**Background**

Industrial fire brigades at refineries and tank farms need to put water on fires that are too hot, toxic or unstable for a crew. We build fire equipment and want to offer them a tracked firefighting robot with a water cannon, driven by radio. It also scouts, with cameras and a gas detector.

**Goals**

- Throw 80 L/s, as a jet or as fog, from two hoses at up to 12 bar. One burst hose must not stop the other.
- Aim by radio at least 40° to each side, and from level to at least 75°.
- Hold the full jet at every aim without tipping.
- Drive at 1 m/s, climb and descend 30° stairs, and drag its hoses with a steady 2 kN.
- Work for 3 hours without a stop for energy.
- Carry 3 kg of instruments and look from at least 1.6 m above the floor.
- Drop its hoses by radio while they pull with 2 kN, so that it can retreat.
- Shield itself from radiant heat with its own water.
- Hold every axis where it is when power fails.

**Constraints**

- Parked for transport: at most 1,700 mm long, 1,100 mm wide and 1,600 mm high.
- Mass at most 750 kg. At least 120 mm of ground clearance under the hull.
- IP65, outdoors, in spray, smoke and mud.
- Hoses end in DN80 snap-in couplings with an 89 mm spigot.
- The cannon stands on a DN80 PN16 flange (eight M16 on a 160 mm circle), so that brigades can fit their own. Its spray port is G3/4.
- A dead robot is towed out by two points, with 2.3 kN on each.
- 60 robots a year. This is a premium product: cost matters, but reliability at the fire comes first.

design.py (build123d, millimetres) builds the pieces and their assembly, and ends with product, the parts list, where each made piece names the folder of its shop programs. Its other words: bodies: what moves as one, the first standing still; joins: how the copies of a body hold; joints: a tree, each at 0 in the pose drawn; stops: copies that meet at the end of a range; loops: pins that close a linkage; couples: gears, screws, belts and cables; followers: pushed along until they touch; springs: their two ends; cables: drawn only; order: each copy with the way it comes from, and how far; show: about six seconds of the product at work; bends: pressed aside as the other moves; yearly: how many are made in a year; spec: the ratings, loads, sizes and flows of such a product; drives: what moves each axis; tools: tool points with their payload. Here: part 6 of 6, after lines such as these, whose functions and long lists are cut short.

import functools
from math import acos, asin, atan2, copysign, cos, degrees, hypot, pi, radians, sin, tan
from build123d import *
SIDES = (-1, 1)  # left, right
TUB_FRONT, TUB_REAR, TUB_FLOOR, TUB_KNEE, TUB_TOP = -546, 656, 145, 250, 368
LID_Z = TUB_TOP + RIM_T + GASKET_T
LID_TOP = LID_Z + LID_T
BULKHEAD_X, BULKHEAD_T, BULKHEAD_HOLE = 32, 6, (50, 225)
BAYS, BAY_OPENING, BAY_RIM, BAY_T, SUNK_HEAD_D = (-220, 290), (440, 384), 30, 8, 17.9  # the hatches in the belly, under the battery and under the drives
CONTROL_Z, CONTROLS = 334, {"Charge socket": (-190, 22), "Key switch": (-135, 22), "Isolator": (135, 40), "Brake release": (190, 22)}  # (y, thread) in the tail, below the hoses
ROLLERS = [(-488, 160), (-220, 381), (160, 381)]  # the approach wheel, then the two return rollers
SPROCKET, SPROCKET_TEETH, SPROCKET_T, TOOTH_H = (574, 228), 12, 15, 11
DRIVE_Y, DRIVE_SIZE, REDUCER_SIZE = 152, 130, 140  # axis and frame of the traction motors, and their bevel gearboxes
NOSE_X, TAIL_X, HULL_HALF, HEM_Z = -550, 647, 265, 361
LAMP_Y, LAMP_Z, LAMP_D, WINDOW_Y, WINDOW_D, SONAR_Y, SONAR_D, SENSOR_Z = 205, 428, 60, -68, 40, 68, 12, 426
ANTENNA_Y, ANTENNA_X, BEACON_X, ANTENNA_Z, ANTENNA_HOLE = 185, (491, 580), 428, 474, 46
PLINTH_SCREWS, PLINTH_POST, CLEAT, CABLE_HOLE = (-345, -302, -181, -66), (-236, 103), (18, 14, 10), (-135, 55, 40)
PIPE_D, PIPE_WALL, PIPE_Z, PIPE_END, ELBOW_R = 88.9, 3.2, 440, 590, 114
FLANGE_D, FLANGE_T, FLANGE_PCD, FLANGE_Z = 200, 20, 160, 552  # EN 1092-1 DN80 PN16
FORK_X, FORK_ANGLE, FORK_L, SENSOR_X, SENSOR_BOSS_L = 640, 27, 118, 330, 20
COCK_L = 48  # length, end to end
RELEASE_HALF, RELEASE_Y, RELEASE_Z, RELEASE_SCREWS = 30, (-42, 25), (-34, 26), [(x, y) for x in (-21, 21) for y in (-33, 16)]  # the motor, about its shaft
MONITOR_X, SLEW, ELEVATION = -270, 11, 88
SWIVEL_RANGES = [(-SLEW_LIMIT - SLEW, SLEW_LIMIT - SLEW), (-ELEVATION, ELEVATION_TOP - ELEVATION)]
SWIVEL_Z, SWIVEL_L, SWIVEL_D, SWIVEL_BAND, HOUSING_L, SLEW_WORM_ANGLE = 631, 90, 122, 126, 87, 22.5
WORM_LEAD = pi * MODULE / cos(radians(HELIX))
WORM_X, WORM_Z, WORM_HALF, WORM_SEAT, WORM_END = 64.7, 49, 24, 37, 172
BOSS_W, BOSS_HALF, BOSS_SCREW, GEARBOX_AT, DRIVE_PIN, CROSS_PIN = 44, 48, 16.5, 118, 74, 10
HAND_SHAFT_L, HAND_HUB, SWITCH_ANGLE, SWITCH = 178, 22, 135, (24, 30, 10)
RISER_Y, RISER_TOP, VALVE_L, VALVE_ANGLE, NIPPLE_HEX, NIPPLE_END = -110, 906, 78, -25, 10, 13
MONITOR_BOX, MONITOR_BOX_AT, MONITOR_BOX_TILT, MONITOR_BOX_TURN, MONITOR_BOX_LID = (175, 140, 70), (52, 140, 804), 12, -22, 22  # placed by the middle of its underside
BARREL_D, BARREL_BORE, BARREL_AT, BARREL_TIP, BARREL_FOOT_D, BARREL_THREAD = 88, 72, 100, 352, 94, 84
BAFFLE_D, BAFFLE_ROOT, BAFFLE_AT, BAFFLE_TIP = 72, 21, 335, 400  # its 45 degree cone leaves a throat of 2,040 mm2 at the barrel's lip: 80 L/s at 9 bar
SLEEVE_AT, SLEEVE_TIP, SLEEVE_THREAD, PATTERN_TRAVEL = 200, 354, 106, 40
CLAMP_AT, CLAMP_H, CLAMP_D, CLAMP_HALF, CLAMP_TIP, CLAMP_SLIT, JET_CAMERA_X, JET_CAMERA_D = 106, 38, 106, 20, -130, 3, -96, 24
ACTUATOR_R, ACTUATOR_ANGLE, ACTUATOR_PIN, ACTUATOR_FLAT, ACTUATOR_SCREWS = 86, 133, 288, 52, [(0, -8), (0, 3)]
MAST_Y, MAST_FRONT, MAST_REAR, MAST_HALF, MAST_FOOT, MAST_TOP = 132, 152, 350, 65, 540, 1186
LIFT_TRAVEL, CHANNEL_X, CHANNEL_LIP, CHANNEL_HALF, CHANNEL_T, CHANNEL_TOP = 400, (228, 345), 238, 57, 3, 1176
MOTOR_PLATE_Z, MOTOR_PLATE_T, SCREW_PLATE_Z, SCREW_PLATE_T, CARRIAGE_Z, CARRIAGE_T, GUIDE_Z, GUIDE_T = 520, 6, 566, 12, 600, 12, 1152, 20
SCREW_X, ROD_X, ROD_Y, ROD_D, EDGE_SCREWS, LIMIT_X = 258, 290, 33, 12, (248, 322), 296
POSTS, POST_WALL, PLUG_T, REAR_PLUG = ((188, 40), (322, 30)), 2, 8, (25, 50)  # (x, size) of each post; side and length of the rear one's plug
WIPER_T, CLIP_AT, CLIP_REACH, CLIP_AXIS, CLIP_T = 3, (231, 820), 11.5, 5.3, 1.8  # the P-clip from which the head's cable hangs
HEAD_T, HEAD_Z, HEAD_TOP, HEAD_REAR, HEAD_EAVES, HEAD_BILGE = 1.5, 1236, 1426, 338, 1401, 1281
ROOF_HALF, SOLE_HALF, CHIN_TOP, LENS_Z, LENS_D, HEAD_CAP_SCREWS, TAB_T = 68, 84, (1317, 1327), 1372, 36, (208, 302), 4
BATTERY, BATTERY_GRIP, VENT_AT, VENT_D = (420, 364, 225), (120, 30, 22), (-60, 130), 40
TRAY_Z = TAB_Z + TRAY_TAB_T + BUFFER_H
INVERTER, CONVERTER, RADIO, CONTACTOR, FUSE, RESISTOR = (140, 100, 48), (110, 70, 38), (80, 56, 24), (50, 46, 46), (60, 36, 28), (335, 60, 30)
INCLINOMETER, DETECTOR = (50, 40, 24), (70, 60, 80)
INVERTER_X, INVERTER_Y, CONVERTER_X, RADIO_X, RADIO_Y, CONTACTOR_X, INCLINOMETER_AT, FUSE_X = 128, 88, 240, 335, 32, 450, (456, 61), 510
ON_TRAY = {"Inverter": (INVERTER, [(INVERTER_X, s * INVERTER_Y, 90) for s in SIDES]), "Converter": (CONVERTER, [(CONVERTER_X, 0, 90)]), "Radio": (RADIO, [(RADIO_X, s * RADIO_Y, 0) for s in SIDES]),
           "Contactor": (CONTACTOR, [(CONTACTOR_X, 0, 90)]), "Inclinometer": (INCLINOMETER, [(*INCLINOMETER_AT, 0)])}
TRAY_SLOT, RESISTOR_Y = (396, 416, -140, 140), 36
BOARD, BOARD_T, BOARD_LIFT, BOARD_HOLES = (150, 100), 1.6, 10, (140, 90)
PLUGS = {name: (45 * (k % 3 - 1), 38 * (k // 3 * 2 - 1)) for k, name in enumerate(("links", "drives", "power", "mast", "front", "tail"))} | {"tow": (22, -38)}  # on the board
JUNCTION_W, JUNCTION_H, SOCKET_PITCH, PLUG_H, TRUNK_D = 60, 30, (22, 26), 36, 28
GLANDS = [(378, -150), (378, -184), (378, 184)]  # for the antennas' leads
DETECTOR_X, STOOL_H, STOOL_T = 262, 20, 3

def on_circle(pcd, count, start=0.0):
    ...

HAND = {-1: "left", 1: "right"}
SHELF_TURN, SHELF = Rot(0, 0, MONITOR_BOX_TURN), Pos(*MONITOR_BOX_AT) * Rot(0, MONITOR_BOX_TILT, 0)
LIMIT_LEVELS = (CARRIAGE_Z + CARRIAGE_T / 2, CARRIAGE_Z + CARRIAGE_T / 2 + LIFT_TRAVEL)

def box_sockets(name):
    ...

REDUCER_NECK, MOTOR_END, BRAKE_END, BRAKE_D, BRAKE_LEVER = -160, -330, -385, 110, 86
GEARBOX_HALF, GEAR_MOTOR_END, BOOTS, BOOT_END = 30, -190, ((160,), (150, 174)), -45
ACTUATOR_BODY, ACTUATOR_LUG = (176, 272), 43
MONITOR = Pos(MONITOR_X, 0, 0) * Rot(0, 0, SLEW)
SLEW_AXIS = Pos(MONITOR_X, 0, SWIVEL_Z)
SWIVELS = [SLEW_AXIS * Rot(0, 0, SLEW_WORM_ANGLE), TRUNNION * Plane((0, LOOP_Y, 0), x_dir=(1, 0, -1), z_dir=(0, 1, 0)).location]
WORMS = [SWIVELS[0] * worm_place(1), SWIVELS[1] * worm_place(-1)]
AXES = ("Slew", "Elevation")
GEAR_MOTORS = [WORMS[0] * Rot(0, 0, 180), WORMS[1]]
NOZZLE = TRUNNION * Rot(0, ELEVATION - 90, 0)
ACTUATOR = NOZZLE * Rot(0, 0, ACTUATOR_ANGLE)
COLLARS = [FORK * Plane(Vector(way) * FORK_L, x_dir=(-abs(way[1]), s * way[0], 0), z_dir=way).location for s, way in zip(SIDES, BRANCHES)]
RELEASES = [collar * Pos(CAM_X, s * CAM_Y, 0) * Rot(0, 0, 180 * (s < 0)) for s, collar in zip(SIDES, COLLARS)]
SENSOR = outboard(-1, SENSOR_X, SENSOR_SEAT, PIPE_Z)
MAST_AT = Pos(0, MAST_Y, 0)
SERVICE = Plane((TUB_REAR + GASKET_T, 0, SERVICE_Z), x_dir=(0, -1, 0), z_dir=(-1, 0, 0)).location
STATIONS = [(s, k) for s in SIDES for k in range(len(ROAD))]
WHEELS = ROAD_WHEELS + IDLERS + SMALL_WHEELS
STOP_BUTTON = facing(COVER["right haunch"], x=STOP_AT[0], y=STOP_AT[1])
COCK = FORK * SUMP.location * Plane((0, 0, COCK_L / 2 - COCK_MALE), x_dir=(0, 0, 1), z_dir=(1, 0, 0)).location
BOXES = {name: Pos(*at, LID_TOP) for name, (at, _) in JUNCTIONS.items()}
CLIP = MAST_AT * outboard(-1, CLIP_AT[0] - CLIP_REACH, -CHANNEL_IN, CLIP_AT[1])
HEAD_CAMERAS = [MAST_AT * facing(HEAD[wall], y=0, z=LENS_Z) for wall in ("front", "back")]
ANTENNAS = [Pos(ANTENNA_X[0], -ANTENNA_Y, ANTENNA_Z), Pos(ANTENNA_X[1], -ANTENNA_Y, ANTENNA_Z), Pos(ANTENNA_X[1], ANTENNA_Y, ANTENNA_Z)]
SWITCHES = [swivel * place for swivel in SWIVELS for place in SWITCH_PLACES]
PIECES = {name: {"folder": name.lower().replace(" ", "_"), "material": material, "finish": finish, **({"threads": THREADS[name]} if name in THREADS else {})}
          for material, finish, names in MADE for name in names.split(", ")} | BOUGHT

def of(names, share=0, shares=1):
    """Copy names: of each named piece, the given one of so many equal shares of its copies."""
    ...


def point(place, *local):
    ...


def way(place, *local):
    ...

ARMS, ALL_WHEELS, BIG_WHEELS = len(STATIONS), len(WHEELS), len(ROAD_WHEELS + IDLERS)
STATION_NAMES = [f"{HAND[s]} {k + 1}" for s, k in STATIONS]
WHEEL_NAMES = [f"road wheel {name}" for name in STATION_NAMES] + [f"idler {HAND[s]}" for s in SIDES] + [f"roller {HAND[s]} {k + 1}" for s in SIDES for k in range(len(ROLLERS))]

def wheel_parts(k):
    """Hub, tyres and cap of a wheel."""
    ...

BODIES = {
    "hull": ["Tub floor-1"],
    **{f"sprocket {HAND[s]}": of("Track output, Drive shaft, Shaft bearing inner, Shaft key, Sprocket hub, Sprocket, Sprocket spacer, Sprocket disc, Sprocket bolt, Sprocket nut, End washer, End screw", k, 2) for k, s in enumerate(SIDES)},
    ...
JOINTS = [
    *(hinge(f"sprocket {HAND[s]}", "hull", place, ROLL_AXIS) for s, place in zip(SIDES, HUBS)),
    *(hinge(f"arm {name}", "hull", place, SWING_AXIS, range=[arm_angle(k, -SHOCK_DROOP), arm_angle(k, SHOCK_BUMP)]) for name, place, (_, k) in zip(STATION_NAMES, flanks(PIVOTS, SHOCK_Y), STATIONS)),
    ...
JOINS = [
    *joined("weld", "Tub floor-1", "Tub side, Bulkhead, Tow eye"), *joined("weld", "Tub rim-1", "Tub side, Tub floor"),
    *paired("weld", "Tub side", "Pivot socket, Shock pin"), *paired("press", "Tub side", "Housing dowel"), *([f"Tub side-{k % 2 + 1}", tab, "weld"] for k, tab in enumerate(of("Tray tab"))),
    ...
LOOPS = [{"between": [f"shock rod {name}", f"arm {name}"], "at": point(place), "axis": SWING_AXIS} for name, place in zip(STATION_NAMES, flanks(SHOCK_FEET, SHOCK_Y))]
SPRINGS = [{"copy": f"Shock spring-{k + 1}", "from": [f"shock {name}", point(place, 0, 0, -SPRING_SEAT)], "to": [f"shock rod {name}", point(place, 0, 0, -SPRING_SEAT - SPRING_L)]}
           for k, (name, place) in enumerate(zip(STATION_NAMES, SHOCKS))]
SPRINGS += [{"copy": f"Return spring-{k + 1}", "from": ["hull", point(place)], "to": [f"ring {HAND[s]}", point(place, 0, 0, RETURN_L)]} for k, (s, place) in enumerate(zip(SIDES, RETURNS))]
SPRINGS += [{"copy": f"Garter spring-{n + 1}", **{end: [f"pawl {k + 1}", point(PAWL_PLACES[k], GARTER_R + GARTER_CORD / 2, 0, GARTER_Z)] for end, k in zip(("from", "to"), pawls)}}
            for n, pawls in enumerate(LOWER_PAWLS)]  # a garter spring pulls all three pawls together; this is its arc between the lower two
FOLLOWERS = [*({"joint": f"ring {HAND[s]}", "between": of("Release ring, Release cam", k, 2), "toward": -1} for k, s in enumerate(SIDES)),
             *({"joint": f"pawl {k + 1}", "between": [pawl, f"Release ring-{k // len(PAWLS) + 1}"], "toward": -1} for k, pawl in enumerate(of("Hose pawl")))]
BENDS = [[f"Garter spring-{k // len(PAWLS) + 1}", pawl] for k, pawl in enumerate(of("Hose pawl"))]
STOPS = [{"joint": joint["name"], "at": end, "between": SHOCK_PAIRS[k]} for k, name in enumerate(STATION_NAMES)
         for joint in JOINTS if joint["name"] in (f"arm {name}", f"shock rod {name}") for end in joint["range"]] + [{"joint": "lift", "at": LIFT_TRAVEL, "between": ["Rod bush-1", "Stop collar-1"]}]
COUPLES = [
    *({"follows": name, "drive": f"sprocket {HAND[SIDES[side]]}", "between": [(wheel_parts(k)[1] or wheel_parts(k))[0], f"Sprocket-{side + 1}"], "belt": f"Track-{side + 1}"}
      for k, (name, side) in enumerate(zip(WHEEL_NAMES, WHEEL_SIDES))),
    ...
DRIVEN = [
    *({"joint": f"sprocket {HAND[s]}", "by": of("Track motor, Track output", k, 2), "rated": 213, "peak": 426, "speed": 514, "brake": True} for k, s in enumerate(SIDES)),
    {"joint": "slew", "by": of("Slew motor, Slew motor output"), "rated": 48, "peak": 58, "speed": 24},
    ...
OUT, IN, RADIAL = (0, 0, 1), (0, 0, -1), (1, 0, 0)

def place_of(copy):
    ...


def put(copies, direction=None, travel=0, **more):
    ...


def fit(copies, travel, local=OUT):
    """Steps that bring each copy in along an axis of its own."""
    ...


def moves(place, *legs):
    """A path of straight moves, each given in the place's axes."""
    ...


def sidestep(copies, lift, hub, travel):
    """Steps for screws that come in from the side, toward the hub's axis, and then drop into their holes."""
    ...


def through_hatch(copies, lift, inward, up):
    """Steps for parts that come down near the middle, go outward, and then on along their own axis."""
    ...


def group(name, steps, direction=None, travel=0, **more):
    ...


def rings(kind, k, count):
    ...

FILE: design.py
def tub_steps():
    return [*put("Tub floor"), *(step for k, s in enumerate(SIDES) for step in put([f"Tub side-{k + 1}"], (0, s, 0), 30)), *put("Bulkhead, Tray tab", OUT, 240),
            *put("Tow eye", (1, 0, 0), 30), *fit("Pivot socket, Shock pin", 30), *put("Tub rim", OUT, 30), *fit("Pivot pin, Housing dowel", 30)]


def drive_steps(k):
    def own(names):
        return of(names, k, 2)

    side, (inner_key, outer_key), (inner_disc, outer_disc) = (0, SIDES[k], 0), own("Shaft key"), own("Sprocket disc")
    return [
        *put(own("Track reducer, Track output, Track motor") + of(f"{HAND[SIDES[k]].title()} brake"), path=[[0, -64 * SIDES[k], 0], [-32, 0, 0], [0, 0, 240]]),
        *group(f"{HAND[SIDES[k]]} shaft", [*put(own("Drive shaft")), *fit(rings("Shaft", 2 * k, 4), 160, IN), *fit(rings("Shaft", 2 * k + 1, 4), 140), *fit(own("Bearing housing"), 200),
                                           *fit(own("Shaft seal"), 120), *fit(own("Housing O-ring"), 150, IN), *fit([inner_key, outer_key], 20, RADIAL)], side, 150),
        *fit(own("Housing screw"), 45),
        *group(f"{HAND[SIDES[k]]} sprocket", [*put(own("Sprocket hub")), *fit([inner_disc], 50, IN), *fit(own("Sprocket"), 60), *fit(own("Sprocket spacer"), 50), *fit([outer_disc], 30),
                                              *fit(own("Sprocket bolt"), 100), *fit(own("Sprocket nut"), 30)], side, 120),
        *fit(own("End washer"), 20), *fit(own("End screw"), 40),
    ]


def arm_steps(k):
    def own(names):
        return of(names, k, ARMS)

    s = STATIONS[k][0]
    return group(f"{STATION_NAMES[k]} arm", [*put(own("Arm plate")), *fit(own("Arm boss"), 30, IN), *fit(own("Arm bush"), 25), *fit(own("Arm seal, Arm nipple"), 10),
                                             *fit(own("Thrust washer"), 10), *fit([f"Long axle-{k + 1}"], 70), *fit([f"Axle nut-{k + 1}"], 25),
                                             *put(own("Shock body, Shock rod, Shock spring"), (0, -s, 0), 40), *fit(own("Shoulder screw"), 45)], (0, s, 0), 70)


def side_plate_steps(k):
    def own(names):
        return of(names, k, 2)

    s, count = SIDES[k], len(ROLLERS)
    nuts = [f"Axle nut-{n + 1}" for n in (ARMS + k, *range(BIG_WHEELS + k * count, BIG_WHEELS + (k + 1) * count))]
    slide = group(f"{HAND[s]} slide", [*put(own("Idler slide")), *put(own("Slide tongue"), (1, 0, 0), 30)], (0, -s, 0), 50)
    return group(f"{HAND[s]} side plate", [*put(own("Side plate")), *put(own("Tension block"), (0, s, 0), 30), *slide, *fit(own("Slide washer")[:1], 30), *fit(own("Slide screw")[:1], 40),
                                           *fit(own("Tension nut"), 20), *fit(own("Tension screw"), 90),
                                           *fit([f"Long axle-{ARMS + k + 1}", *own("Short axle, Skirt post")], 70), *fit(nuts, 25), *fit(own("Post screw"), 35)], (0, s, 0), 200)


def track_steps():
    """The endless tracks are levered over the wheels with the idlers let back; the slides are locked once the tracks are tight."""
    return [*put("Track", in_place="wound"), *(step for name in ("Slide washer", "Slide screw") for k in range(len(SIDES)) for step in fit(of(name, k, 2)[1:], 190))]


def hatch_steps():
    return [*fit("Hatch gasket", 20, IN), *group("battery", [*put("Battery hatch"), *fit("Battery", 20), *fit("Battery screw", 25)], IN, 240),
            *group("resistors", [*put("Drive hatch"), *fit("Brake resistor", 20), *fit("Resistor screw", 40)], IN, 45), *fit("Hatch screw", 25)]


def wheel_steps(k):
    hub, tyres, _ = wheel_parts(k)
    return group(WHEEL_NAMES[k] + " hub", [*put([hub]), *fit(tyres[:1], 50, IN), *fit(tyres[1:], 50), *fit(rings("Root", k, ALL_WHEELS), 30, IN), *fit([f"Wheel seal-{k + 1}"], 15, IN),
                                           *fit(rings("Tip", k, ALL_WHEELS), 50)], way(WHEELS[k]), 150)


def electrics_steps():
    tray = [*put("Tray"), *fit(", ".join(ON_TRAY), 30), *fit("Unit screw", 60), *fit("Fuse", 30), *fit("Fuse screw", 40)]
    lid = [*put("Lid"), *fit("Gland, Battery vent", 20), *fit("Trunk socket", 30, IN), *fit("Trunk nut, Vent nut", 20)]
    controller = [*put("Service plate"), *fit("Board standoff", 20), *fit("Control board", 20), *fit("Board screw", 20)]
    return [*fit(", ".join(CONTROLS), 70), *through_hatch(of("Panel nut")[1:] + of("Isolator nut"), 66, 10, 90), *fit("Bulkhead grommet", 20), *fit("Tray buffer", 100),
            *group("tray", tray, OUT, 100), *fit("Tray screw", 80), *fit("Lid gasket", 60), *group("lid", lid, OUT, 60), *fit("Lid screw", 50),
            *fit("Service gasket", 20, IN), *group("controller", controller, way(SERVICE, *IN), 80), *fit("Service screw", 30)]


def coupling_steps(k):
    def own(names):
        return of(names, k, 2)

    side, mouth, (plate_pin, ring_pin) = HAND[SIDES[k]], way(COLLARS[k]), own("Anchor pin")
    valve = [*put(own("Check valve, Clapper")), *fit(own("Check O-ring"), 15)]
    return [*fit([plate_pin], 20), *fit(own("Release motor, Release motor output"), 30, IN), *fit(own("Release screw"), 40), *group(f"{side} check valve", valve, mouth, 70),
            *put(own("Check circlip"), in_place="wound"), *fit(own("Inlet O-ring"), 45), *fit(own("Hose pawl"), 18, RADIAL), *put(own("Garter spring"), in_place="wound"),
            *group(f"{side} release ring", [*put(own("Release ring")), *fit([ring_pin], 20)], mouth, 30), *put(own("Ring circlip"), in_place="wound"),
            *fit(own("Release cam"), 15), *fit(own("Cam washer"), 10), *fit(own("Cam screw"), 20), *fit(own("Return spring"), 30, (0, 1, 0))]


def pipe_steps():
    inlets = [*put("Inlet fork"), *fit("Inlet collar", 30), *fit("Release plate", 60, RADIAL)]  # welded, then bored
    pipework = [*put("Main pipe"), *put("Pipe elbow", (-1, 0, 0), 30), *group("inlets", inlets, (1, 0, 0), 30), *fit("Sensor boss", 30), *fit("Pipe flange", 30), *fit("Pedestal leg", 90, RADIAL),
                *fit("Leg gusset", 70, RADIAL), *fit("Pipe saddle", 30, RADIAL), *coupling_steps(0), *coupling_steps(1), *fit("Pressure sensor, Pressure switch", 20), *fit("Drain cock, Drain cock handle", 20, RADIAL)]
    return [*group("pipework", pipework, OUT, 110), *fit("Leg screw, Saddle screw", 190)]


def lift_steps():
    carriage = [*put("Carriage"), *fit("Front post, Rear post", 30), *fit("Front plug", 30), *fit("Rod bush", 30), *fit("Lead screw, Lead nut", 590, IN), *fit("Lead nut screw", 70),
                *group("rods", [*put("Screw plate"), *fit(rings("Screw", 0, 1), 20), *fit("Guide rod", 20), *fit("Rod screw", 35)], IN, 640), *fit("Stop collar", 170), *fit("Top guide", 100)]
    lift = [*put("Lift foot"), *fit("Lift channel", 30), *put("Motor plate", (-1, 0, 0), 130), *fit("Shroud pad", 20), *put("Lift motor, Lift motor shaft", path=[[0, 0, -3], [-80, 0, 0]]),
            *fit("Lift motor screw", 30), *fit("Coupling", 30), *group("carriage", carriage, path=[[0, 0, 16], [-140, 0, 0]]), *fit("Edge screw", 20),
            *put("Limit switch", (-1, 0, 0), 100), *fit("Limit screw", 20), *put("Cable clip", (-1, 0, 0), 30), *fit("Clip screw", 20), *fit("Clip nut", 15)]
    return [*group("lift", lift, OUT, 100), *fit("Foot screw", 40), *fit("Front box, Rear box, Antenna bracket", 110), *fit("Junction screw, Bracket screw", 100),
            *(step for kind in ("Short", "Long", "Video") for step in fit(f"{kind} antenna base, {kind} antenna whip", 30)), *fit("Beacon", 30)]


def cover_steps():
    skin = [*put("Hood"), *fit("Plinth cleat, Plinth post", 20), *(step for s in SIDES for piece, direction in (("shoulder strip", (0, s, 0)), ("side panel", (0, s, 0)), ("haunch", OUT))
                                                                 for step in put(f"{HAND[s].title()} {piece}", direction, 120)),
            *put("Nose panel", (-1, 0, 0), 20), *put("Tail panel", (1, 0, 0), 20), *put("Deck frame", IN, 250),
            *fit("Headlamp, Headlamp lens, Nose camera, Nose camera window, Sonar, Stop button", 70), *fit(of("Headlamp nut, Nose camera nut, Sonar nut") + ["Panel nut-1"], 65)]
    return [*fit("Hem shim", 15), *group("cover", skin, OUT, 900), *fit("Hem screw", 15), *put("Plinth", OUT, 80), *fit("Plinth screw, Plinth grommet", 15),
            *through_hatch(of("Lead plug"), 66, 75, 150), *put("Deck panel", OUT, 740), *fit("Deck screw", 20)]


def head_steps():
    shroud = [*put("Mast shroud"), *put("Mast back", (1, 1, 0), 20), *put("Mast cap", OUT, 20), *fit("Post wiper, Port plug", 15)]
    shell = [*put("Head band"), *put("Head floor", IN, 60), *put("Head back", (1, 0, 0), 20), *put("Head chin", (-1, 0, 0), 30), *put("Head baffle, Detector stool", OUT, 200),
             *put("Head tab", OUT, 60), *fit("Head socket", 20, IN), *fit("Socket screw", 200), *fit("Gas detector", 200), *fit("Detector screw", 200)]
    return [*group("shroud", shroud, OUT, 710), *fit("Shroud screw", 20), *fit("Rear plug", 60), *fit("Plug screw", 20), *group("head shell", shell, OUT, 30),
            *fit("Head screw, Head grommet", 200), *fit("Head camera, Head camera lens", 70),
            *(step for nut in of("Head camera nut") for step in put([nut], path=[way(place_of(nut), 0, 0, 62), [0, 0, 90]])), *put("Head cap", OUT, 40), *fit("Head cap screw", 15)]


def rotor_steps(k):
    """What goes onto a swivel's sleeve from its free end."""
    def own(names):
        return of(names, k, 2)

    wheel = [*put(own("Worm wheel")), *fit(own("Limit magnet"), 10)]
    nut = [*put(own("Swivel nut")), *fit(own("Weather O-ring"), 15)]
    return [*group(f"{AXES[k]} nut", nut, way(SWIVELS[k], *IN), 90), *fit(rings("Swivel", 2 * k + 1, 4), 80), *fit(own("Wheel key"), 20, RADIAL), *group(f"{AXES[k]} wheel", wheel, way(SWIVELS[k], *IN), 70),
            *fit(rings("Swivel", 2 * k, 4), 45, IN), *put(own("Retaining ring"), in_place="wound"), *fit(own("Swivel O-ring"), 15, IN)]


def worm_steps(k):
    def own(names):
        return of(names, k, 2)

    pin = fit(["Shaft pin-2"], 30) if k else put(["Shaft pin-1"], path=moves(place_of("Shaft pin-1"), (0, 0, 60), (70, 0, 170)))  # in under the monitor's box
    shaft = [*put(own("Worm")), *fit(rings("Worm", 2 * k, 4), 20, IN)]
    return [*fit(rings("Worm", 2 * k + 1, 4), 20), *put(f"{AXES[k]} motor, {AXES[k]} motor output", path=moves(WORMS[k], (0, 0, 3), (230, 0, 0))),
            *fit(own("Gear motor bolt"), 115), *fit(own("Stop screw, Grease nipple"), 20),
            *group(f"{AXES[k]} worm shaft", shaft, way(WORMS[k], *IN), WORM_END + BOSS_HALF + 5, lead=WORM_LEAD, at=point(WORMS[k])), *pin,
            *fit(own("Worm cap"), 15), *fit(own("Worm cap screw"), 20), *(fit("Hand shaft", 30) + fit(["Shaft pin-3"], 25) if k else []), *fit(own("Hand wheel"), 30), *fit(own("Wheel pin"), 35),
            *fit(own("Swivel switch"), 15), *fit(own("Switch screw"), 22)]


def monitor_steps():
    barrel = [*put("Barrel"), *group("stem", [*put("Baffle stem"), *fit("Spider", 35, IN), *fit("Stem nut", 25)], way(NOZZLE, *IN), 280), *fit("Baffle", 30), *fit("Barrel O-ring", 65),
              *fit("Nozzle clamp", 55, IN), *fit("Jet camera, Jet camera bezel", 80), *fit("Clamp screw", 45), *fit("Actuator, Actuator rod", 25), *fit("Pattern sleeve", 210),
              *fit("Actuator screw", 60), *fit("Fog ring", 95)]
    nozzle = [*put("Outlet elbow"), *fit(["Swivel sleeve-2"], 20, IN), *fit("Outlet ring", 20), *rotor_steps(1), *fit("Root O-ring", 30), *group("barrel", barrel, way(NOZZLE), 40)]
    turret = [*put("Monitor stem"), *fit(["Swivel sleeve-1"], 20, IN), *put("Monitor loop", way(MONITOR, 0, -1, 0), 20), *fit(["Swivel housing-2"], 20), *fit("Drain boss", 40), *fit("Drain plug", 20),
              *fit("Box bracket", 30, RADIAL), *rotor_steps(0), *group("nozzle", nozzle, way(SWIVELS[1]), 100), *worm_steps(1), *fit("Monitor box", 30), *fit("Box screw", 16)]
    base = [*put("Base flange"), *fit("Base pipe", 30), *fit(["Swivel housing-1"], 20)]
    under_worm = [bolt for bolt in of("Flange bolt") if (SWIVELS[0].inverse() * place_of(bolt)).position.X > FLANGE_PCD / 4]  # these three take an open spanner
    return [*fit("Flange gasket", 40), *group("base", base, OUT, 40), *fit([bolt for bolt in of("Flange bolt") if bolt not in under_worm], 170), *sidestep(under_worm, 42, SLEW_AXIS, 60),
            *group("turret", turret, OUT, 130), *worm_steps(0), *fit(["Nipple-1"], 25), *fit("Valve body, Valve coil", 25), *fit(["Nipple-2"], 25), *fit("Curtain nozzle", 25), *fit("Curtain deflector", 45)]


ORDER = [
    *tub_steps(), *drive_steps(0), *drive_steps(1), *(step for k in range(ARMS) for step in arm_steps(k)), *fit("Pin spacer", 30),
    *side_plate_steps(0), *side_plate_steps(1), *fit("Pivot washer", 35), *fit("Plate screw, Pivot screw", 35), *(step for k in range(ALL_WHEELS) for step in wheel_steps(k)),
    *fit("Wheel washer", 35), *fit("Wheel nut", 35), *fit("Wheel cap, Roller cap", 35), *fit("Cap screw", 30), *electrics_steps(), *pipe_steps(), *lift_steps(), *cover_steps(), *head_steps(), *monitor_steps(),
    *track_steps(), *hatch_steps(), *put("Left skirt", (0, -1, 0), 40), *put("Right skirt", (0, 1, 0), 40), *fit("Skirt screw", 20),
]


# ---------------------------------------------------------------- cables
def run(body, *bends, place=Location()):
    """A stretch of cable that is fast to one body, from corner to corner."""
    return body, [Vector(point(place, *at)) for at in bends]


def cable(d, *runs, finish="black rubber"):
    """Corners are rounded to four diameters; from one run to the next the cable hangs free."""
    through = []
    for body, bends in runs:
        legs = [b - a for a, b in zip(bends, bends[1:])]
        ways = [leg.normalized() for leg in legs]
        room = [leg.length / (2 if 0 < k < len(legs) - 1 else 1) - 0.5 for k, leg in enumerate(legs)]
        stations = [(bends[0], ways[0])]
        for k, (before, after) in enumerate(zip(ways, ways[1:])):
            back = min(4 * d * tan(radians(before.get_angle(after) / 2)), room[k], room[k + 1])
            stations += [(bends[k + 1] - before * back, before), (bends[k + 1] + after * back, after)]
        through += [[body, [round(v, 2) for v in at], [round(v, 4) for v in heading]] for at, heading in [*stations, (bends[-1], ways[-1])]]
    return {"d": d, "finish": finish, "through": through}


def fixed(d, *bends, **more):
    return cable(d, run("hull", *bends), **more)


def riser(at, *heights):
    return [(*at, z) for z in heights]


def to_board(name, *bends, shift=0):
    """Aft to a plug of the control board."""
    return [*bends, *(point(SERVICE, PLUGS[name][0] + shift, PLUGS[name][1], BOARD_LIFT + BOARD_T + out) for out in (66, 0))]


def trunk(d, name, *bends):
    """From its socket in the lid, over the tray's rear edge, to the board."""
    *_, (x, y, _), _ = to_board(name)
    return fixed(d, *to_board(name, *((bx, by, TRUNK_Z) for bx, by in bends), (x, y, TRUNK_Z)))


def to_box(name, k, z):
    """Down into a plug on a distribution box."""
    return riser(point(BOXES[name], *box_sockets(name)[k], 0)[:2], z, LID_TOP + JUNCTION_H + PLUG_H)


def control(name, depth, y=0, z=0):
    """The inner end of a control in the tail."""
    return TUB_REAR - depth, CONTROLS[name][0] + y, CONTROL_Z + z


def under(size, x, y, z):
    """From the underside of a unit that hangs on the tray, down to z."""
    return riser((x, y), TRAY_Z - size[2], z)


BATTERY_END, INVERTER_END, CONVERTER_END = BAYS[0] + BATTERY[0] / 2, INVERTER_X + INVERTER[1] / 2, CONVERTER_X + CONVERTER[1] / 2
SLOT_X, TRUNK_Z, BRAKE_X, (MAIN_Y, MAIN_Z) = sum(TRAY_SLOT[:2]) / 2, LID_Z - 16, SPROCKET[0] + MOTOR_END - 24, BULKHEAD_HOLE
SOCKET_Z, LANE_Y, BRAID = ANTENNA_Z - 10, 60, "#c4c6c8 plastic"
HOLE_WAYS = [(CABLE_HOLE[0] + x, CABLE_HOLE[1] + y) for x, y in on_circle(20, 5, 180)]
HANG = point(CLIP, 0, 0, CLIP_AXIS + 0.1)[:2]


def to_front_box(k, *above):
    """Down through the plinth and over the water pipe."""
    (x, y), z = HOLE_WAYS[k], 505 + 9 * k
    plug = to_box("front", len(HOLE_WAYS) + k, z)
    return run("hull", *above, (x, y, z), (x, plug[0][1], z), *plug)


def from_nose(d, k, *bends):
    """Along the left side, clear of the pedestal."""
    y, plug = -160 - 15 * k, to_box("front", k, 490)
    return fixed(d, *bends, (bends[-1][0], y, bends[-1][2]), (0, y, 418), (50, y, 490), (plug[0][0], y, 490), *plug)


def slew_loop(k, *bends):
    """Along the right side of the stem, under the monitor's box, and in a free loop to the plinth."""
    y, z = 56 + 9 * (k in (1, 2)), 742 + 9 * (k // 2)
    return run("turret", *bends, (-25, y, z), (60, y, z), place=MONITOR), to_front_box(k, (*HOLE_WAYS[k], 615))


def box_gland(y, z):
    """Out of the front of the monitor's box."""
    return [point(SHELF_TURN * SHELF, -MONITOR_BOX[0] / 2 - out, y, z) for out in (0, 32)]


def lane(k, *bends):
    """From the mast's box forward along the water pipe."""
    z = 478 + 7 * k
    return [*to_box("mast", k, z)[::-1], (385, LANE_Y, z), *((bx, by, bz or z) for bx, by, bz in bends)]


def release_lead(k):
    """In a loop from the motor, and in beside the inlet fork."""
    s = SIDES[k]
    outlet = [point(RELEASES[k], s * (RELEASE_HALF + out), 0, sum(RELEASE_Z) / 2) for out in (0, 30)]
    loop = [(686, -238, 462), (690, -218, 520), (690, -170, 543), (690, -110, 543)] if s < 0 else [(680, 208, 484), (690, 170, 500), (692, 110, 504)]
    return fixed(6, *outlet, *loop, (690, s * 50, 504), (660, s * 36, 480), (560, s * 36, 480), (520, s * 56 - 44, 505), *to_box("tail", 1 + 2 * k, 505))


def switch_end(k, *offsets):
    """Points in line with a swivel's limit switch."""
    return [point(SWITCHES[k], 0, y, SWITCH[2] / 2) for y in offsets]


def terminal(k, along, *spots):
    """Points beside a gear motor's can."""
    return [point(GEAR_MOTORS[k], -along, y, GEARBOX_AT + z) for y, z in spots]


# Supply rails
#   48 V, 100 A rated, 200 A peak: battery > isolator > fuse 125 A > contactor > two inverters, plus and minus each in its own 25 mm2 lead. Isolator > fuse 15 A > converter, which the key switch turns on.
#     Each inverter feeds its traction motor and reads its Hall sensors by one hybrid cable of 3 x 10 + 5 x 0.25 mm2, and lifts its brake by another.
#     Each has its own 2 ohm brake resistor: with the battery full, at 58.4 V, the two take 3.4 kW, against the 3.0 kW of a 30 degree stair at full speed; a descent of 10 m warms their hatch by 11 K.
#     With the battery dead or isolated, the knob in the tail lifts both brakes through Bowden cables, for towing.
#   24 V, 25 A: converter > control board > three trunks > distribution boxes; each trunk's supply has its own fuse, so a burnt lead outside costs only its own branch.
#     Four H-bridges with current limit drive slew, elevation, pattern and lift; absolute encoders and a switch for each end come back in the same cables.
#     Those of elevation and pattern pass through the box on the monitor.
#     Switched outputs feed the headlamps, curtain valve, release motors and contactor coil; sonar, gas detector, pressure sensor and inclinometer (on the inverters' CAN) are always on.
#     The supply of both release motors passes through the pressure switch on the inlet fork, by way of the left motor's lead.
#   12 V, 3 A: converter > control board > the two radios, and by a fuse for each trunk the four cameras.
#   Stop circuit: the towing knob's break contact and the stop button, in series, feed the contactor's coil, the beacon, and the relay on the board that supplies the H-bridges and release motors.
#     Pressed, the button cuts every drive without the processor: the track brakes close, and the worms and screws hold. While the knob holds the brakes off, nothing can be driven.
#   The leads of the control board have 100 mm of slack, and those of the battery and the brake resistors 300, so that each comes out on its plate to be unplugged; they are drawn straight
CABLES = [
    # 48 V
    fixed(9, (BATTERY_END, MAIN_Y, MAIN_Z), *riser((SLOT_X - 2, MAIN_Y), MAIN_Z, 348), (490, MAIN_Y, 348), (545, 127, 336), control("Isolator", 60, -8, 2), finish="red rubber"),
    fixed(9, control("Isolator", 60, 8, -8), (562, 143, 326), (562, 24, 298), (FUSE_X + FUSE[1] / 2, 24, 298), finish="red rubber"),
    fixed(9, (FUSE_X - FUSE[1] / 2, 8, 304), (CONTACTOR_X + CONTACTOR[1] / 2, 8, 304), finish="red rubber"),
    fixed(9, *under(CONTACTOR, 464, -16, MAIN_Z), (380, -MAIN_Y, MAIN_Z), (BATTERY_END, -MAIN_Y, MAIN_Z)),
    *(fixed(9, *under(CONTACTOR, 436, s * 18, 228), *under(INVERTER, 160, s * 38, 228)[::-1], finish="red rubber") for s in SIDES),
    *(fixed(9, *under(CONTACTOR, 436, s * 6, 228), *under(INVERTER, 160, s * 26, 228)[::-1]) for s in SIDES),
    fixed(6, *under(FUSE, 510, -22, 258), (460, -34, 258), *under(CONVERTER, 262, -34, 258)[::-1], finish="red rubber"), fixed(6, (CONTACTOR_X - CONTACTOR[1] / 2, 0, 288), (CONVERTER_END, 0, 288)),
    *(fixed(5, *under(INVERTER, 92, s * 26, 160), (BAYS[1] - RESISTOR[0] / 2, s * 26, 160)) for s in SIDES),
    *(fixed(18, *under(INVERTER, 120, s * 104, 180), (SPROCKET[0] + MOTOR_END, s * 104, 180), finish="orange rubber") for s in SIDES),
    *(fixed(5, *under(INVERTER, 150, s * 140, SPROCKET[1]), (SPROCKET[0] + BRAKE_END, s * 140, SPROCKET[1])) for s in SIDES),
    fixed(7, control("Charge socket", 25), (565, -190, CONTROL_Z), (548, -100, 344), (500, -66, 344), *riser((SLOT_X, -66), 344, MAIN_Z), (300, -MAIN_Y - 9, MAIN_Z), (BATTERY_END, -MAIN_Y - 9, MAIN_Z)),
    fixed(5, control("Key switch", 40), (578, -135, CONTROL_Z), (566, -60, 300), (530, -46, 288), (CONVERTER_END, -46, 288)),
    # Bowden cables to the brakes' levers
    *(fixed(5, control("Brake release", 50, 4 * s, -4), (575 - 4 * s, 190 + 4 * s, 330), (548, 158, 311), *([(548, -DRIVE_Y, 309)] if s < 0 else []), (BRAKE_X, s * DRIVE_Y, 309)) for s in SIDES),
    # control board
    fixed(6, *to_board("power", *under(CONVERTER, 250, -46, 250), (520, -46, 250))), fixed(4, *to_board("drives", (INVERTER_END, -76, 280), (490, -76, 280), (540, 0, 240))),
    fixed(4, *((INVERTER_X, s * (INVERTER_Y - INVERTER[0] / 2), 296) for s in SIDES)), fixed(4, (INCLINOMETER_AT[0] - INCLINOMETER[0] / 2, 74, 300), (INVERTER_END, 74, 300)),
    fixed(4, *to_board("links", (CONTACTOR_X + CONTACTOR[1] / 2, 18, 282), (495, 18, 282), (535, 45, 270))),
    *(fixed(4, *to_board("links", *under(RADIO, 360, s * 38, 270), (490, s * 38, 270), (535, 45 + 6 * s, 250), shift=-6 * s)) for s in SIDES),
    fixed(4, *to_board("tow", control("Brake release", 50, 0, 5), (570, 190, 352), (570, 70, 352), (556, -22, 270))),
    trunk(11, "front", (150, -88), (150, -50), (480, -50), (525, 0)), trunk(11, "mast", (460, 95), (460, 45)), trunk(9, "tail", (477, -112), (530, -112)),
    # antennas
    *(fixed(6, (x, copysign(RADIO_Y + RADIO[1] / 2, y), 308), (x, y, 308), *riser((SLOT_X, y), 308, 347), *riser(gland, 347, 440), *((*at, 440) for at in detour), *riser(tuple(base.position)[:2], 440, SOCKET_Z))
      for (x, y), gland, detour, base in zip(((350, -100), (330, -125), (330, 125)), GLANDS, ([(ANTENNA_X[0], -146)], [(378, -228), (ANTENNA_X[1], -228)], [(378, 228), (ANTENNA_X[1], 228)]), ANTENNAS)),
    # tail
    fixed(4, *riser((BEACON_X, -ANTENNA_Y), SOCKET_Z, 447), *riser((BEACON_X, -151), 447, 484), *to_box("tail", 0, 484)), release_lead(0), release_lead(1),
    fixed(5, point(SENSOR, 0, 0, SENSOR_BOSS_L + 70), *riser((SENSOR_X, -155), PIPE_Z, 490), (400, -99, 490), *to_box("tail", 2, 490)),
    fixed(5, *(point(place_of("Pressure switch-1"), 0, 0, z) for z in (70, 95)), *(point(RELEASES[0], 0, y, 15) for y in (160, RELEASE_Y[1]))),
    fixed(6, point(STOP_BUTTON, -11, 0, -26), point(STOP_BUTTON, -45, 0, -26), (372, 100, 514), (372, -60, 514), (250, -118, 505), *to_box("front", 4, 505)),
    # nose
    from_nose(5, 0, (NOSE_X + 55, WINDOW_Y, SENSOR_Z), (-420, WINDOW_Y, SENSOR_Z)), from_nose(5, 1, (NOSE_X + 48, LAMP_Y, LAMP_Z), (-475, LAMP_Y, LAMP_Z), (-450, 150, 412)),
    from_nose(4, 2, (NOSE_X + 45, SONAR_Y, SENSOR_Z), (-480, SONAR_Y, SENSOR_Z), (-470, 30, SENSOR_Z + 14)),
    fixed(5, (NOSE_X + 48, -LAMP_Y, LAMP_Z), (0, -LAMP_Y, 418), (50, -LAMP_Y, 490), (to_box("front", 3, 490)[0][0], -LAMP_Y, 490), *to_box("front", 3, 490)),
    # monitor
    cable(7, to_front_box(4, *terminal(0, BOOTS[0][0], (0, BOOT_END)), (*HOLE_WAYS[4], WORM_Z + SWIVEL_Z))),
    cable(7, run("turret", (-106, -90, 809), (-106, -62, 809), (-60, -30, 820), (-78, 50, 860), (-60, 135, 880), box_gland(-35, 45)[0], place=MONITOR)),
    cable(7, *slew_loop(1, *box_gland(-35, 15), (-75, 130, 790), (-75, 65, 742))),
    cable(6, *slew_loop(3, point(Pos(0, RISER_Y, RISER_TOP) * Rot(0, 0, VALVE_ANGLE), 64, 22, NIPPLE_HEX + VALVE_L / 2), (85, -80, 960), (0, 50, 955), (-62, 56, 890), (-66, 56, 751)), finish=BRAID),
    cable(6, run("nozzle", (JET_CAMERA_X, 0, CLAMP_AT - 30), (JET_CAMERA_X, 0, CLAMP_AT - 45), place=NOZZLE),
          *slew_loop(0, (-222, 30, 632), (-185, 52, 618), (-110, 56, 640), (-80, 56, 742)), finish=BRAID),
    cable(6, run("sleeve", (ACTUATOR_R - 8, -22, ACTUATOR_BODY[0]), (ACTUATOR_R - 8, -22, ACTUATOR_BODY[0] - 10), place=ACTUATOR),
          run("turret", (-135, 72, 690), (-105, 75, 775), (-60, 168, 884), box_gland(-5, 45)[0], place=MONITOR)),
    cable(6, *slew_loop(2, *box_gland(-5, 15), (-88, 140, 790), (-85, 65, 751))),
    cable(7, run("turret", *terminal(1, BOOTS[1][0], (0, BOOT_END)), *switch_end(3, -53, -15))), cable(7, run("turret", *terminal(1, BOOTS[1][1], (0, BOOT_END)), *switch_end(2, 83, 15))),
    fixed(4, *terminal(0, 140, (27, 0), (48, 0)), (-196, 12, 710), (-206, -36, 706), (-238, -66, 688), *switch_end(0, -32, -15)),
    fixed(4, *terminal(0, 120, (27, 0), (48, 0)), (-270, 90, 722), *switch_end(1, 45, 15)),
    # mast and head; the head's cable hangs from its clip in a loop 370 long, which rolls up with the carriage and never comes taut
    fixed(6, *lane(0, (200, LANE_Y, 0), (200, MAST_Y, 0), (SCREW_X - 21, MAST_Y, 0))),
    *(fixed(3.5, *lane(2 + k, (x, LANE_Y, 0), (x, 81.5, 535), (x, 81.5, z), (LIMIT_X - 14, 81.5, z))) for k, (x, z) in enumerate(zip((223, 218), LIMIT_LEVELS))),
    cable(6, run("hull", *lane(1, (174, LANE_Y, 0), (174, 167, 0), (174, 167, CLIP_AT[1] + 36)), *riser(HANG, CLIP_AT[1] + 36, CLIP_AT[1] - 15)),
          run("head", (POSTS[0][0] + 9, MAST_Y + 14, CARRIAGE_Z - 54), *riser((POSTS[0][0], MAST_Y), CARRIAGE_Z - 22, 1280), (DETECTOR_X - DETECTOR[1] / 2, MAST_Y, 1280))),
    *(cable(4, run("head", *riser((DETECTOR_X + x, MAST_Y), HEAD_Z + HEAD_T + STOOL_H + DETECTOR[2], LENS_Z), point(camera, 0, 0, -60))) for x, camera in zip((-20, -6), HEAD_CAMERAS)),
]

product = {
    "name": "Tracked firefighting robot", "yearly": 60, "pieces": PIECES, "bodies": BODIES, "joins": JOINS, "joints": JOINTS,
    "loops": LOOPS, "springs": SPRINGS, "followers": FOLLOWERS, "bends": BENDS, "stops": STOPS, "couples": COUPLES, "drives": DRIVEN, "order": ORDER, "cables": CABLES,
    "tools": [{"on": "Baffle-1", "at": point(NOZZLE, 0, 0, BAFFLE_TIP), "payload_kg": 1.5},  # the water in the barrel
              {"on": "Head floor-1", "at": point(MAST_AT, DETECTOR_X, 0, HEAD_Z), "payload_kg": 3}],
    "spec": {"size": [1440, 945, 1410], "grams": 660000, "volts": 48, "watts": 4400, "ip": 65, "run_hours": 3,
             "mates": [["Base flange-1", f"PCD {FLANGE_PCD}"], ["Monitor stem-1", "G3/4"]],
             # The weight holds 2.1 kN m about the last road wheel. From the pressure sensor and the inclinometer the controller knows the recoil and the slope, and keeps a factor of 1.5 on it:
             # the nozzle comes level up to 2.0 kN (59 L/s), and at the full 3.7 kN no lower than 20 degrees (25 at 12 bar); on a surge it raises the nozzle and opens the pattern to fog.
             # While the line is dry the nozzle waits at 25 degrees or higher, and comes down only once the pressure is steady.
             "loads": [{"in": "Main pipe-1", "bar": 12}, {"on": "Barrel-1", "newtons": 3700, "way": way(NOZZLE, *IN)}, *({"on": eye, "newtons": 2300, "way": [1, 0, 0]} for eye in of("Tow eye"))],
             # Either inlet works alone, and a burst or dropped hose shuts its own check valve; the right one is the left one's mirror image.
             # The bore is a little less than the width of the ring of water round the baffle's stem; the throat equals a round bore of 51
             "flows": [{"of": "water", "bar": 12, "in": point(COLLARS[0], 20, 0, 22), "out": point(NOZZLE, BARREL_BORE / 3, 0, BARREL_TIP - 20), "bore": 20,
                        "open": {"clapper 1": 90, "clapper 2": 90}, "shut": {"clapper 1": 0, "clapper 2": 0}},
                       {"of": "water", "bar": 12, "in": point(COCK, -COCK_L / 2 - 2, 0, 0), "out": point(COCK, COCK_L / 2 - 2, 0, 0), "bore": 8, "open": {"drain": 90}, "shut": {"drain": 0}}]},
    "show": [{"move": {"sprocket left": 180, "sprocket right": 180}, "seconds": 1.5}, {"move": {"lift": LIFT_TRAVEL, "elevation": -60}, "seconds": 1.5},
             {"move": {"slew": SWIVEL_RANGES[0][0], "pattern": PATTERN_TRAVEL}, "seconds": 1.2}, {"move": {"slew": SWIVEL_RANGES[0][1], "elevation": -ELEVATION, "pattern": 0}, "seconds": 1.8},
             {"move": {"release left": 180, "release right": 180}, "seconds": 0.8}],
}
